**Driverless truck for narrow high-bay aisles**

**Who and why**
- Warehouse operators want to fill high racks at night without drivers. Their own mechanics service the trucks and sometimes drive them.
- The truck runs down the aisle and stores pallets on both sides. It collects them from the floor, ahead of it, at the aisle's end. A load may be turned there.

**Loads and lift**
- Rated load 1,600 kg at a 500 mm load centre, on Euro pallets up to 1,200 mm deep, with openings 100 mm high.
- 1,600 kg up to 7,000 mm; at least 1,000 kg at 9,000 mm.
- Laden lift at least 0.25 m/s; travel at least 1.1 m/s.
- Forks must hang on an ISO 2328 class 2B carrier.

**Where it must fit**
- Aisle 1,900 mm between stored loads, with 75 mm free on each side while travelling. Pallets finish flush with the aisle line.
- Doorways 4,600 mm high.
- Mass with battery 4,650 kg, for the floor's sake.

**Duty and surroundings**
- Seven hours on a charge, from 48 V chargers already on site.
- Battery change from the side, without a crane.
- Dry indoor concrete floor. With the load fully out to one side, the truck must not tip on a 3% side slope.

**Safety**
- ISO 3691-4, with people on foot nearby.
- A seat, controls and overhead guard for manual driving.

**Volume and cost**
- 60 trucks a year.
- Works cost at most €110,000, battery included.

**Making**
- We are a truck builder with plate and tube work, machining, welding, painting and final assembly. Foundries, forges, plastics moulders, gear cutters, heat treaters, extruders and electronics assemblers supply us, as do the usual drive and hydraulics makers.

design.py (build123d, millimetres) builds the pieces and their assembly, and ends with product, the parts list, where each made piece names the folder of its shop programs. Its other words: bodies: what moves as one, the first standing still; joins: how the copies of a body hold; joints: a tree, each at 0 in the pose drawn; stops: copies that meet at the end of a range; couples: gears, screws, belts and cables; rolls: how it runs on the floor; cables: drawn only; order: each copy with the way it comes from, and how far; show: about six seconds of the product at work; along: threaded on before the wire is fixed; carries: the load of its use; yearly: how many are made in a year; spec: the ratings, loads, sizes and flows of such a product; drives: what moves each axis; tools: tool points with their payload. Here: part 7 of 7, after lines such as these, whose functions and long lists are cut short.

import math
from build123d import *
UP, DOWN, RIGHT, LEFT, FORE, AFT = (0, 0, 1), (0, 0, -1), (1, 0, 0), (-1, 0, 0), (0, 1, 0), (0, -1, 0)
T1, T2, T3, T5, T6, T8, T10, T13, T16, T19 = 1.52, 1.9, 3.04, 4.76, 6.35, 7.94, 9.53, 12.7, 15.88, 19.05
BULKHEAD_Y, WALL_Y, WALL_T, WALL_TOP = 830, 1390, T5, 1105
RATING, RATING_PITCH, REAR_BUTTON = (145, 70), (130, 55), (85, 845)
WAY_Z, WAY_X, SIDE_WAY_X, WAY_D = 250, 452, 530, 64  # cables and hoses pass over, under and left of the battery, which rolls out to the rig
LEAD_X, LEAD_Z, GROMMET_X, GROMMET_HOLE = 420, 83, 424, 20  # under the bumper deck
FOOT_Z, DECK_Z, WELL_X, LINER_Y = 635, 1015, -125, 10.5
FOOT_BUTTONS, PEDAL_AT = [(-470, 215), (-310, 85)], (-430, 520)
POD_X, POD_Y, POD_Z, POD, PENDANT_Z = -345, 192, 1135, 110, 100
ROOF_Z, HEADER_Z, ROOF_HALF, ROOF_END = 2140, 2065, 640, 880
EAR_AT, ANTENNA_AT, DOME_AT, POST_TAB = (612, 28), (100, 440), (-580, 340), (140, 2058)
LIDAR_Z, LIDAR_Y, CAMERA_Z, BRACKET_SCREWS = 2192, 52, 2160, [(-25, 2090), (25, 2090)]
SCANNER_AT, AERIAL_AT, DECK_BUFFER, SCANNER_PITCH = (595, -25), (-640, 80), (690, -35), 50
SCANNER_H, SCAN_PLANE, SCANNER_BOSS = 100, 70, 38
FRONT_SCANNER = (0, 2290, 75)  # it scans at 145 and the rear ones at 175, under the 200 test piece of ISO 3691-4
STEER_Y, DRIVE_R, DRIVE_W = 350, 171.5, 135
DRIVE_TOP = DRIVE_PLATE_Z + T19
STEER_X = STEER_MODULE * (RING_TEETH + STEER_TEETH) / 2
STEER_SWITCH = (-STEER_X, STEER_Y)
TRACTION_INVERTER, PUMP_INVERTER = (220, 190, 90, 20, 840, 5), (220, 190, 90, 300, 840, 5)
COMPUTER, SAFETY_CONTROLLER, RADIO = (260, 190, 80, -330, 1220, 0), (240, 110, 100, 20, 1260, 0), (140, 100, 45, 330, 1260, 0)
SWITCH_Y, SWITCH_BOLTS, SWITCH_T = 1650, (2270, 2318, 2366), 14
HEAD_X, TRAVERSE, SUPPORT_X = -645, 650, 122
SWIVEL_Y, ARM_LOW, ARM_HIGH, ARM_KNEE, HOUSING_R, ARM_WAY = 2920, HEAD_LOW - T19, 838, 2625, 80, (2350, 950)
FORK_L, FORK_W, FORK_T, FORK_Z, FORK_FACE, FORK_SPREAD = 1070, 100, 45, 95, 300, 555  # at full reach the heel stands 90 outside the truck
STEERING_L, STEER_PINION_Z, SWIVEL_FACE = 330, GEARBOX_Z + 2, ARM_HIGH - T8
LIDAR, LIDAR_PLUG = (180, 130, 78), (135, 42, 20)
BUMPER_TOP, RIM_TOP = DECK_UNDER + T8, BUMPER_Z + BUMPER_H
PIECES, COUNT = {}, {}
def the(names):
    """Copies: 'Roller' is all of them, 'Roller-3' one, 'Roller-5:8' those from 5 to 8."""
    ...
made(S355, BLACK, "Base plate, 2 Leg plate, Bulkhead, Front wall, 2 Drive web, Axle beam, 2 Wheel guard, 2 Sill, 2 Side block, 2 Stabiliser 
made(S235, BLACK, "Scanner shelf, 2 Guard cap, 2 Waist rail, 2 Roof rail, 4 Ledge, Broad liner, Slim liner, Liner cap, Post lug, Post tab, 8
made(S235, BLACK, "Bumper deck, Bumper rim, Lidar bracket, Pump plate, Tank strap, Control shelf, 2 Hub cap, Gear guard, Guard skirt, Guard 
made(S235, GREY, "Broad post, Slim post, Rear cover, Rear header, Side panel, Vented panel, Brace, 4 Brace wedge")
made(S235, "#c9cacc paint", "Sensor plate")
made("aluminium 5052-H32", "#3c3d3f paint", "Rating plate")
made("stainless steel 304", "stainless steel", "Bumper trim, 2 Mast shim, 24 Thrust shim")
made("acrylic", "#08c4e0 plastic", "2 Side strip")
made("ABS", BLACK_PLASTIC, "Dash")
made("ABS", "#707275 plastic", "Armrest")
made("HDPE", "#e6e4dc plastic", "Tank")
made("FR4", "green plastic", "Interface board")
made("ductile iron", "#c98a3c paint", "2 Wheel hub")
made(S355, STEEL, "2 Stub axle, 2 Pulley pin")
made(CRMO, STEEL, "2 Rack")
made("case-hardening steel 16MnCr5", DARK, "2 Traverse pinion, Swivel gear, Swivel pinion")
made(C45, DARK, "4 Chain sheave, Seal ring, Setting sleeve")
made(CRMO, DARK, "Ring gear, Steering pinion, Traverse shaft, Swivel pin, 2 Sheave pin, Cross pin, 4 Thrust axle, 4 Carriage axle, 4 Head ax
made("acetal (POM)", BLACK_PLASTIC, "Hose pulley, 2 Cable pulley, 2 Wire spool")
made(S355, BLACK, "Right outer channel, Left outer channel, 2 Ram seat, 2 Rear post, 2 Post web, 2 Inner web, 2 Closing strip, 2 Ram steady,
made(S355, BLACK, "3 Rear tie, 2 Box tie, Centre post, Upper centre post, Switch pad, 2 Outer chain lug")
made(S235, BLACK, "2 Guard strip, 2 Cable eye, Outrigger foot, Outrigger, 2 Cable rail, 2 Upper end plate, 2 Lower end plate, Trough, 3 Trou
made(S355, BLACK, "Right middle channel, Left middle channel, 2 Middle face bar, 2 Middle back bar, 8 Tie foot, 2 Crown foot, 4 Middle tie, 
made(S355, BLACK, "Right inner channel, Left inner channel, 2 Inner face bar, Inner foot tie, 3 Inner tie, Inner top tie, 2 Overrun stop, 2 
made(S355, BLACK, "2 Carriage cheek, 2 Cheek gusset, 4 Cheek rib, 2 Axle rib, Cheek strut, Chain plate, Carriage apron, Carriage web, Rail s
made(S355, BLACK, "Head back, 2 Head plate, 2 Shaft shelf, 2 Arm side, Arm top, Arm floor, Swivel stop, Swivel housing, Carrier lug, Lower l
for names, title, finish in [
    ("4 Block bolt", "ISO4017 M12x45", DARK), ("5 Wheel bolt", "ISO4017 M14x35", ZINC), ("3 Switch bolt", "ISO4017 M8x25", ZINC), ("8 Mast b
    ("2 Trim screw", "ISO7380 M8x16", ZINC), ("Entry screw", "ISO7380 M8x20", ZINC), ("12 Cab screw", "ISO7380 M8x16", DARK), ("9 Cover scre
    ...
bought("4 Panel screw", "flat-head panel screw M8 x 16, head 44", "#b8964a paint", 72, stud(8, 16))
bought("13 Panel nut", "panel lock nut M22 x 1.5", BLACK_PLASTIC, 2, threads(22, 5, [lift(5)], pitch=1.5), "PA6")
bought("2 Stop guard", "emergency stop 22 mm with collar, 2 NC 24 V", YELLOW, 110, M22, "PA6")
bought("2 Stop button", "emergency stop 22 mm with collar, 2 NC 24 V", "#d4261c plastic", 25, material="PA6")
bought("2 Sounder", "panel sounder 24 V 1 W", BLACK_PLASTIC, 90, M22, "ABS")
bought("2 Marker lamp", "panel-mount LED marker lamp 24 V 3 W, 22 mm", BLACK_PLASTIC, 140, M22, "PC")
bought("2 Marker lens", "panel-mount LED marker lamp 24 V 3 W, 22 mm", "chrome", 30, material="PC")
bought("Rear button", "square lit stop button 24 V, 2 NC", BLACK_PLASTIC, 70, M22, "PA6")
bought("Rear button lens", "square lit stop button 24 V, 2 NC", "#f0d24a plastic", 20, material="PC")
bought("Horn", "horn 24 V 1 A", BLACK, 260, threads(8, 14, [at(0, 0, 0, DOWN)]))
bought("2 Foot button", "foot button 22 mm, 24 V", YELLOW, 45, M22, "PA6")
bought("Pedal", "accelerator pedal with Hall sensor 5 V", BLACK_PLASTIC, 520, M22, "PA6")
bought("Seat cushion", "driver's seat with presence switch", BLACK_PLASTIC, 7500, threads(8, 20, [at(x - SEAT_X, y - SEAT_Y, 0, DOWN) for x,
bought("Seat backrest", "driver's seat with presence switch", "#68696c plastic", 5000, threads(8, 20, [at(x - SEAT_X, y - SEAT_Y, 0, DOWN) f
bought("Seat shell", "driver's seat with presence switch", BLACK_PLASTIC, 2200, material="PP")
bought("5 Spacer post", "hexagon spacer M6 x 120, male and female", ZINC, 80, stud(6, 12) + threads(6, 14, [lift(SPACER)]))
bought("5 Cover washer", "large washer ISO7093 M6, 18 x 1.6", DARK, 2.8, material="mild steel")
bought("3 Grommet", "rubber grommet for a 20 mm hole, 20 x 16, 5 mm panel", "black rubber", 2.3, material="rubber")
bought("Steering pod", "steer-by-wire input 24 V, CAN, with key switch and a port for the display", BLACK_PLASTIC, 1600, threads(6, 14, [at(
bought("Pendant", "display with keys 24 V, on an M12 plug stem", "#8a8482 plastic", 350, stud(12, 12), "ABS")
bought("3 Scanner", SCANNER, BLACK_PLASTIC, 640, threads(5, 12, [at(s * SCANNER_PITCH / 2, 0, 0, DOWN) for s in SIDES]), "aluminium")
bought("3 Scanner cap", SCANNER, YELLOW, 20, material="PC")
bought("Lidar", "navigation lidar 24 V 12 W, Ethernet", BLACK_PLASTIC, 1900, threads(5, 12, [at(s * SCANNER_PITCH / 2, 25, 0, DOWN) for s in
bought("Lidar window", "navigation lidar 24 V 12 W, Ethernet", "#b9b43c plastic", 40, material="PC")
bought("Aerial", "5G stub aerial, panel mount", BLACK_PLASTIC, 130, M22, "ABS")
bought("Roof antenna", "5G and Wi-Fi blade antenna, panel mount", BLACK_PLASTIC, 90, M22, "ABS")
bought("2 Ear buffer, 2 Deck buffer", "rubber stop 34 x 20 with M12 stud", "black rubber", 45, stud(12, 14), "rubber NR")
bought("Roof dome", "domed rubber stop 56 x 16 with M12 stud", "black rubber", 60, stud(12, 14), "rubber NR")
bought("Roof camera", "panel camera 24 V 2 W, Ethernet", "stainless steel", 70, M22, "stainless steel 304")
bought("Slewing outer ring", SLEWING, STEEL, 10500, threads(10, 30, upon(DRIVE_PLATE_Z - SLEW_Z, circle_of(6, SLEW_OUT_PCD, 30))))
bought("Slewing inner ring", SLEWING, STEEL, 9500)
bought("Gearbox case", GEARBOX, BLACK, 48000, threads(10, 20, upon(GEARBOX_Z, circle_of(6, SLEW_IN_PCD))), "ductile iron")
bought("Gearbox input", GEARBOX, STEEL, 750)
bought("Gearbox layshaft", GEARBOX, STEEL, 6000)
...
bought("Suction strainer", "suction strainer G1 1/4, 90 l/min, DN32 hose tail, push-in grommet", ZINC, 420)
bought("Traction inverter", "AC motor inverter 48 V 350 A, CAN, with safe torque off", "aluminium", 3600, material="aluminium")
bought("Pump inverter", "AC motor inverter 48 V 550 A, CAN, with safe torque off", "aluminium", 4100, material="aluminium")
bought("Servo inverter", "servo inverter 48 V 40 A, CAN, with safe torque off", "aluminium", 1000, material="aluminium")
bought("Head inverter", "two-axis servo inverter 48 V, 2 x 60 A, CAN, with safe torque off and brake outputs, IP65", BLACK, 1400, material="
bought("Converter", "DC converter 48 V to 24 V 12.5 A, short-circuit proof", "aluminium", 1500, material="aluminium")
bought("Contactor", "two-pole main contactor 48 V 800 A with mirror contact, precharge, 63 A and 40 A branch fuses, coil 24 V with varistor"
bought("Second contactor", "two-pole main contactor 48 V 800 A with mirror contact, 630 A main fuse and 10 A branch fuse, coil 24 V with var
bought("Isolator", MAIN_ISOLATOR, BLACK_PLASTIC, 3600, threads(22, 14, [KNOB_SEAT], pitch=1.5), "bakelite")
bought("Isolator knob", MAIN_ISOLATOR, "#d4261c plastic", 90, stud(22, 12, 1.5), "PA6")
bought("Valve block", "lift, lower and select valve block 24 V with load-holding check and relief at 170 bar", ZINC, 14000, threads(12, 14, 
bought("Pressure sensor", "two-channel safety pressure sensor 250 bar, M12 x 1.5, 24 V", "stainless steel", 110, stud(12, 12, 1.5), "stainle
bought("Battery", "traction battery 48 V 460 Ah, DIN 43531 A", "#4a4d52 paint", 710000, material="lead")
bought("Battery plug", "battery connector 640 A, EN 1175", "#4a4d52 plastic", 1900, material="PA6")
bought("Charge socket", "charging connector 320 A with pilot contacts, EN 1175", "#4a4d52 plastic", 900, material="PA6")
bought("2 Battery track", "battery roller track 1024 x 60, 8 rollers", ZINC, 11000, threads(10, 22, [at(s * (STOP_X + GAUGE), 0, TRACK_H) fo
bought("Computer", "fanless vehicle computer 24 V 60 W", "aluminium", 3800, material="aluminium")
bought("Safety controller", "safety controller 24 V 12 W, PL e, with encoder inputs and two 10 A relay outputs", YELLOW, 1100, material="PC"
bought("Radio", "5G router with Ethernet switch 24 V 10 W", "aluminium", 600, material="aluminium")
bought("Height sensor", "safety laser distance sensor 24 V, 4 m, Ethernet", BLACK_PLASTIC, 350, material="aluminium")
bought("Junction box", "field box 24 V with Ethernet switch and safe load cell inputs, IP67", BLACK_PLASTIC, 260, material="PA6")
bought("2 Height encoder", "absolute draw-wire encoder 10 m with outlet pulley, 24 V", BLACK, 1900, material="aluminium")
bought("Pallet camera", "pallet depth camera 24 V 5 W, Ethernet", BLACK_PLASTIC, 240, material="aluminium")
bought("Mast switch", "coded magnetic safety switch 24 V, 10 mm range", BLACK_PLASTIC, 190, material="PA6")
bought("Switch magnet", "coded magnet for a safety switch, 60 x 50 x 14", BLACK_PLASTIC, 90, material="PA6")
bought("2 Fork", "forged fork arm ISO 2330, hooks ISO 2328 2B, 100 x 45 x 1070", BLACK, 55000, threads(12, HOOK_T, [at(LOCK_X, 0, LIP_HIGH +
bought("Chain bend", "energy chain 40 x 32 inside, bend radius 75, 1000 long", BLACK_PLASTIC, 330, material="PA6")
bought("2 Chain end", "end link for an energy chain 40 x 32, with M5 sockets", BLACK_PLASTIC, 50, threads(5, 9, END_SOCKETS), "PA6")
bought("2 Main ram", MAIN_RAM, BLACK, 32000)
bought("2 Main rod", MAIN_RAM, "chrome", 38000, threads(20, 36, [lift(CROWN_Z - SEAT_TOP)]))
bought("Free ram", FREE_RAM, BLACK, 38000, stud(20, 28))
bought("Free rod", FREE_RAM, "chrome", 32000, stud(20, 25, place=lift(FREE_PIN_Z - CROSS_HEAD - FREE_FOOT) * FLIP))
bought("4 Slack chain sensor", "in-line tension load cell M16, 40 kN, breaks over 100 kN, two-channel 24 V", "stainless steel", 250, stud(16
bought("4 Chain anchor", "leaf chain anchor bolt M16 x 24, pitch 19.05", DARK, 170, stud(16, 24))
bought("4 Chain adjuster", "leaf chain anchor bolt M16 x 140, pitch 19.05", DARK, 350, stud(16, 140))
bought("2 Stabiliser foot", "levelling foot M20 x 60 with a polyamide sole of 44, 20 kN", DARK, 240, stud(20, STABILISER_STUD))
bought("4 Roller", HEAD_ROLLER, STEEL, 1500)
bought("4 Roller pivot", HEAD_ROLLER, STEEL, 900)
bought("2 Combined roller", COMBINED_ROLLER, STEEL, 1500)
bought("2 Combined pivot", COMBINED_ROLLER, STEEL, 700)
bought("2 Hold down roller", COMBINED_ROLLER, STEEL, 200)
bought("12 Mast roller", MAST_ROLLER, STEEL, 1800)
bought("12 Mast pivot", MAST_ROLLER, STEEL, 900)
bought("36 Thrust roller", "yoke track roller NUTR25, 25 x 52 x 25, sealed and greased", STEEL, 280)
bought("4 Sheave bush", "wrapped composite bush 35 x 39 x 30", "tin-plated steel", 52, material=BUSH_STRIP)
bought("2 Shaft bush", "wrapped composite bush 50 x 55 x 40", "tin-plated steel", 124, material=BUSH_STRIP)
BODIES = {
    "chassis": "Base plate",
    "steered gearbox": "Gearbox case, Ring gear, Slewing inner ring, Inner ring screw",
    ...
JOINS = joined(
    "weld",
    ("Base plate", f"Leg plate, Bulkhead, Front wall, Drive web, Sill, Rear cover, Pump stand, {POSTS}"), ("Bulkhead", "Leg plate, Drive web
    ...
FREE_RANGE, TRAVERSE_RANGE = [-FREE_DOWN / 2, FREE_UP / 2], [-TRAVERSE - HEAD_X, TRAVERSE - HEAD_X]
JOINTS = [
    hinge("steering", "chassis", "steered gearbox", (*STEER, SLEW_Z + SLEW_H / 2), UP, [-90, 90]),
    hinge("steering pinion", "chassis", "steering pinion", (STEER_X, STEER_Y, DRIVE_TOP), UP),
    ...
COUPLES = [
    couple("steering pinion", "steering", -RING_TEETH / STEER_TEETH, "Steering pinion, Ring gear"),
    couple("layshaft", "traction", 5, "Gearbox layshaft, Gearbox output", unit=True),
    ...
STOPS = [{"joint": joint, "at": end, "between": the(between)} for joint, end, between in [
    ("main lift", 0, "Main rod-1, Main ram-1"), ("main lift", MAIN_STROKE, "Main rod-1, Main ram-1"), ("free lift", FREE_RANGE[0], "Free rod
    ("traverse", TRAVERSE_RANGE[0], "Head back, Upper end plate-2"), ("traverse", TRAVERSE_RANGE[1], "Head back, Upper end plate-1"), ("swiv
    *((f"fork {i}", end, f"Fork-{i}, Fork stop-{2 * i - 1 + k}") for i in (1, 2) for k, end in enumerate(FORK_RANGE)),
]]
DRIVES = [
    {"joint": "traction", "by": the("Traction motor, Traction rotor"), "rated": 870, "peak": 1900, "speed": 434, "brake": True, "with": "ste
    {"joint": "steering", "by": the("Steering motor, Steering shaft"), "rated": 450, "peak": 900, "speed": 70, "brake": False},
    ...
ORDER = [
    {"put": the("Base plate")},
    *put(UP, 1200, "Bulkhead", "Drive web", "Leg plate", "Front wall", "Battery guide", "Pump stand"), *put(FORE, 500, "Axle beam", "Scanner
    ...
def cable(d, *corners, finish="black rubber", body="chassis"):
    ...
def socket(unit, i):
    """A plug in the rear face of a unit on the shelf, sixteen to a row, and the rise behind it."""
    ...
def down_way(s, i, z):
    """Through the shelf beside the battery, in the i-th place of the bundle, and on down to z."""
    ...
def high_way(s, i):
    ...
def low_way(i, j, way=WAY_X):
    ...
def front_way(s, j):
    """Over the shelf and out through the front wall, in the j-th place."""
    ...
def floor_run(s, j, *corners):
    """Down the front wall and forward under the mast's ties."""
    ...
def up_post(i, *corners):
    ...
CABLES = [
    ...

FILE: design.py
    cable(6, *socket(SAFETY_CONTROLLER, 4), *high_way(1, 3), (350, 150, 800), (REAR_BUTTON[0], 120, REAR_BUTTON[1]), (REAR_BUTTON[0], 45, REAR_BUTTON[1])),
    cable(6, *socket(SAFETY_CONTROLLER, 5), *high_way(1, 4), (460, 100, 800), (LEAD_X, 100, LEAD_Z), (LEAD_X, SCANNER_AT[1], LEAD_Z), (*SCANNER_AT, LEAD_Z), (*SCANNER_AT, BUMPER_TOP)),
    cable(6, *socket(SAFETY_CONTROLLER, 6), *low_way(2, 2), (-LEAD_X, 150, LEAD_Z), (-LEAD_X, SCANNER_AT[1], LEAD_Z), (-SCANNER_AT[0], SCANNER_AT[1], LEAD_Z), (-SCANNER_AT[0], SCANNER_AT[1], BUMPER_TOP)),
    cable(6, *socket(SAFETY_CONTROLLER, 7), *floor_run(1, 1, (150, 2080, 90), (0, 2150, FRONT_SCANNER[2] + SCANNER_BOSS), (0, FRONT_SCANNER[1] - 43, FRONT_SCANNER[2] + SCANNER_BOSS))),
    cable(6, *socket(SAFETY_CONTROLLER, 8), *front_way(1, 2), (150, 1500, 1200), (100, SWITCH_Y, 1300), (80, SWITCH_Y, 1400), (80, SWITCH_Y, SWITCH_BOLTS[1] - 75)),
    cable(6, *socket(COMPUTER, 1), *high_way(1, 5), (380, 690, 790), (380, BULKHEAD_Y - PUMP_INVERTER[2], 790)),
    cable(6, (220, 740, 790), (220, 695, 790), (100, 695, 790), (100, 740, 790)),
    cable(6, (-60, 740, 770), (-60, 710, 770), (-85, 705, 590), (-400, 705, 570), (-400, 720, 470), (-400, 770, 470)),
    cable(6, (0, STEER_Y + 29, 915), (0, 520, 915), (20, 600, 800), (20, 740, 800)),
    # Safe torque off, from inverter to inverter; speed, steering angle and straight-ahead to the safety controller
    cable(6, *socket(SAFETY_CONTROLLER, 20), *high_way(1, 13), (400, 700, 770), (400, BULKHEAD_Y - PUMP_INVERTER[2], 770)),
    cable(6, (205, 740, 770), (205, 705, 770), (115, 705, 770), (115, 740, 770)),
    cable(6, (-40, 740, 760), (-40, 700, 760), (-70, 660, 615), (-420, 660, 615), (-420, 720, 460), (-420, 770, 460)),
    cable(6, *socket(SAFETY_CONTROLLER, 23), *high_way(1, 14), (300, 560, 950), (120, STEER_Y, 915), (29, STEER_Y, 915)),
    cable(6, *socket(SAFETY_CONTROLLER, 24), *high_way(1, 15), (330, 560, 915), (STEER_X, STEER_Y, 915), (STEER_X, STEER_Y, DRIVE_TOP + STEERING_L + 36)),
    cable(5, *socket(SAFETY_CONTROLLER, 25), *low_way(7, 1, SIDE_WAY_X), (-540, 560, 590), (*STEER_SWITCH, 590), (*STEER_SWITCH, DRIVE_TOP + 25)),
    cable(6, *socket(COMPUTER, 2), *high_way(-1, 3), (-520, 600, 800), (-520, POD_Y + 100, 1150), (POD_X, POD_Y + 100, 1160), (POD_X, POD_Y + POD / 2, 1160)),
    cable(6, *socket(SAFETY_CONTROLLER, 9), *low_way(4, 3), (*PEDAL_AT, 520), (*PEDAL_AT, FOOT_Z - 22)),
    *(cable(5, (*a, FOOT_Z - 22), (*a, 570), (*b, 570), (*b, FOOT_Z - 22)) for a, b in zip([PEDAL_AT] + FOOT_BUTTONS, FOOT_BUTTONS)),
    cable(7, *socket(COMPUTER, 3), *high_way(1, 6), *up_post(0, *((x, LIDAR_Y + LIDAR_PLUG[1], z) for x, z in ((165, 2090), (165, LIDAR_Z + LIDAR_PLUG[2]), (LIDAR_PLUG[0], LIDAR_Z + LIDAR_PLUG[2]))))),
    cable(6, *socket(COMPUTER, 4), *high_way(1, 7), *up_post(1, (50, 112, 2090), (50, 112, CAMERA_Z), (0, 112, CAMERA_Z), (0, 40 - T5, CAMERA_Z))),
    cable(5, *socket(RADIO, 2), *high_way(1, 8), *up_post(2, (500, 114, 2090), (*ANTENNA_AT, 2090), (*ANTENNA_AT, ROOF_Z + T2 - 14))),
    cable(5, *socket(RADIO, 3), *down_way(-1, 5, 700), (-452, 900, WAY_Z - 25), (-452, 690, WAY_Z - 25), (-LEAD_X - 9, 150, LEAD_Z), (-LEAD_X - 9, -50, LEAD_Z), (-680, -50, 62), (*AERIAL_AT, 58), (*AERIAL_AT, BUMPER_TOP - 22)),
]

product = {
    "name": "Autonomous high-bay forklift",
    "yearly": 60,
    "pieces": PIECES,
    "bodies": {name: the(members) for name, members in BODIES.items()},
    "joins": JOINS,
    "joints": JOINTS,
    "stops": STOPS,
    "couples": COUPLES,
    "rolls": {"along": [*FORE], "wheels": [["traction", "Drive wheel-1"], ["right wheel", "Load tyre-1"], ["left wheel", "Load tyre-2"]], "driven_by": "traction"},
    "drives": DRIVES,
    "tools": [{"on": "Fork-1", "at": [HEAD_X + FORK_FACE + 500, SWIVEL_Y, FORK_Z + FORK_T], "payload_kg": 1600}],
    "carries": [{"on": the("Fork"), "newtons": 15700}],
    "cables": CABLES,
    "order": ORDER,
    "show": [
        {"move": {"steering": 40}, "seconds": 0.5},
        {"move": {"steering": 0, "traction": 330, "free lift": 450}, "seconds": 1},
        {"move": {"traverse": TRAVERSE_RANGE[1], "swivel": 180, "free lift": FREE_RANGE[1]}, "seconds": 1.6},
        {"move": {"main lift": 1700}, "seconds": 1.2},
        {"move": {"traverse": 0}, "seconds": 0.8},
        {"move": {"main lift": 1800}, "seconds": 0.3},
        {"move": {"traverse": TRAVERSE_RANGE[1]}, "seconds": 0.8},
    ],
    "spec": {"grams": 4650000, "size": [1720, None, 4154], "volts": 48, "run_hours": 7},
}
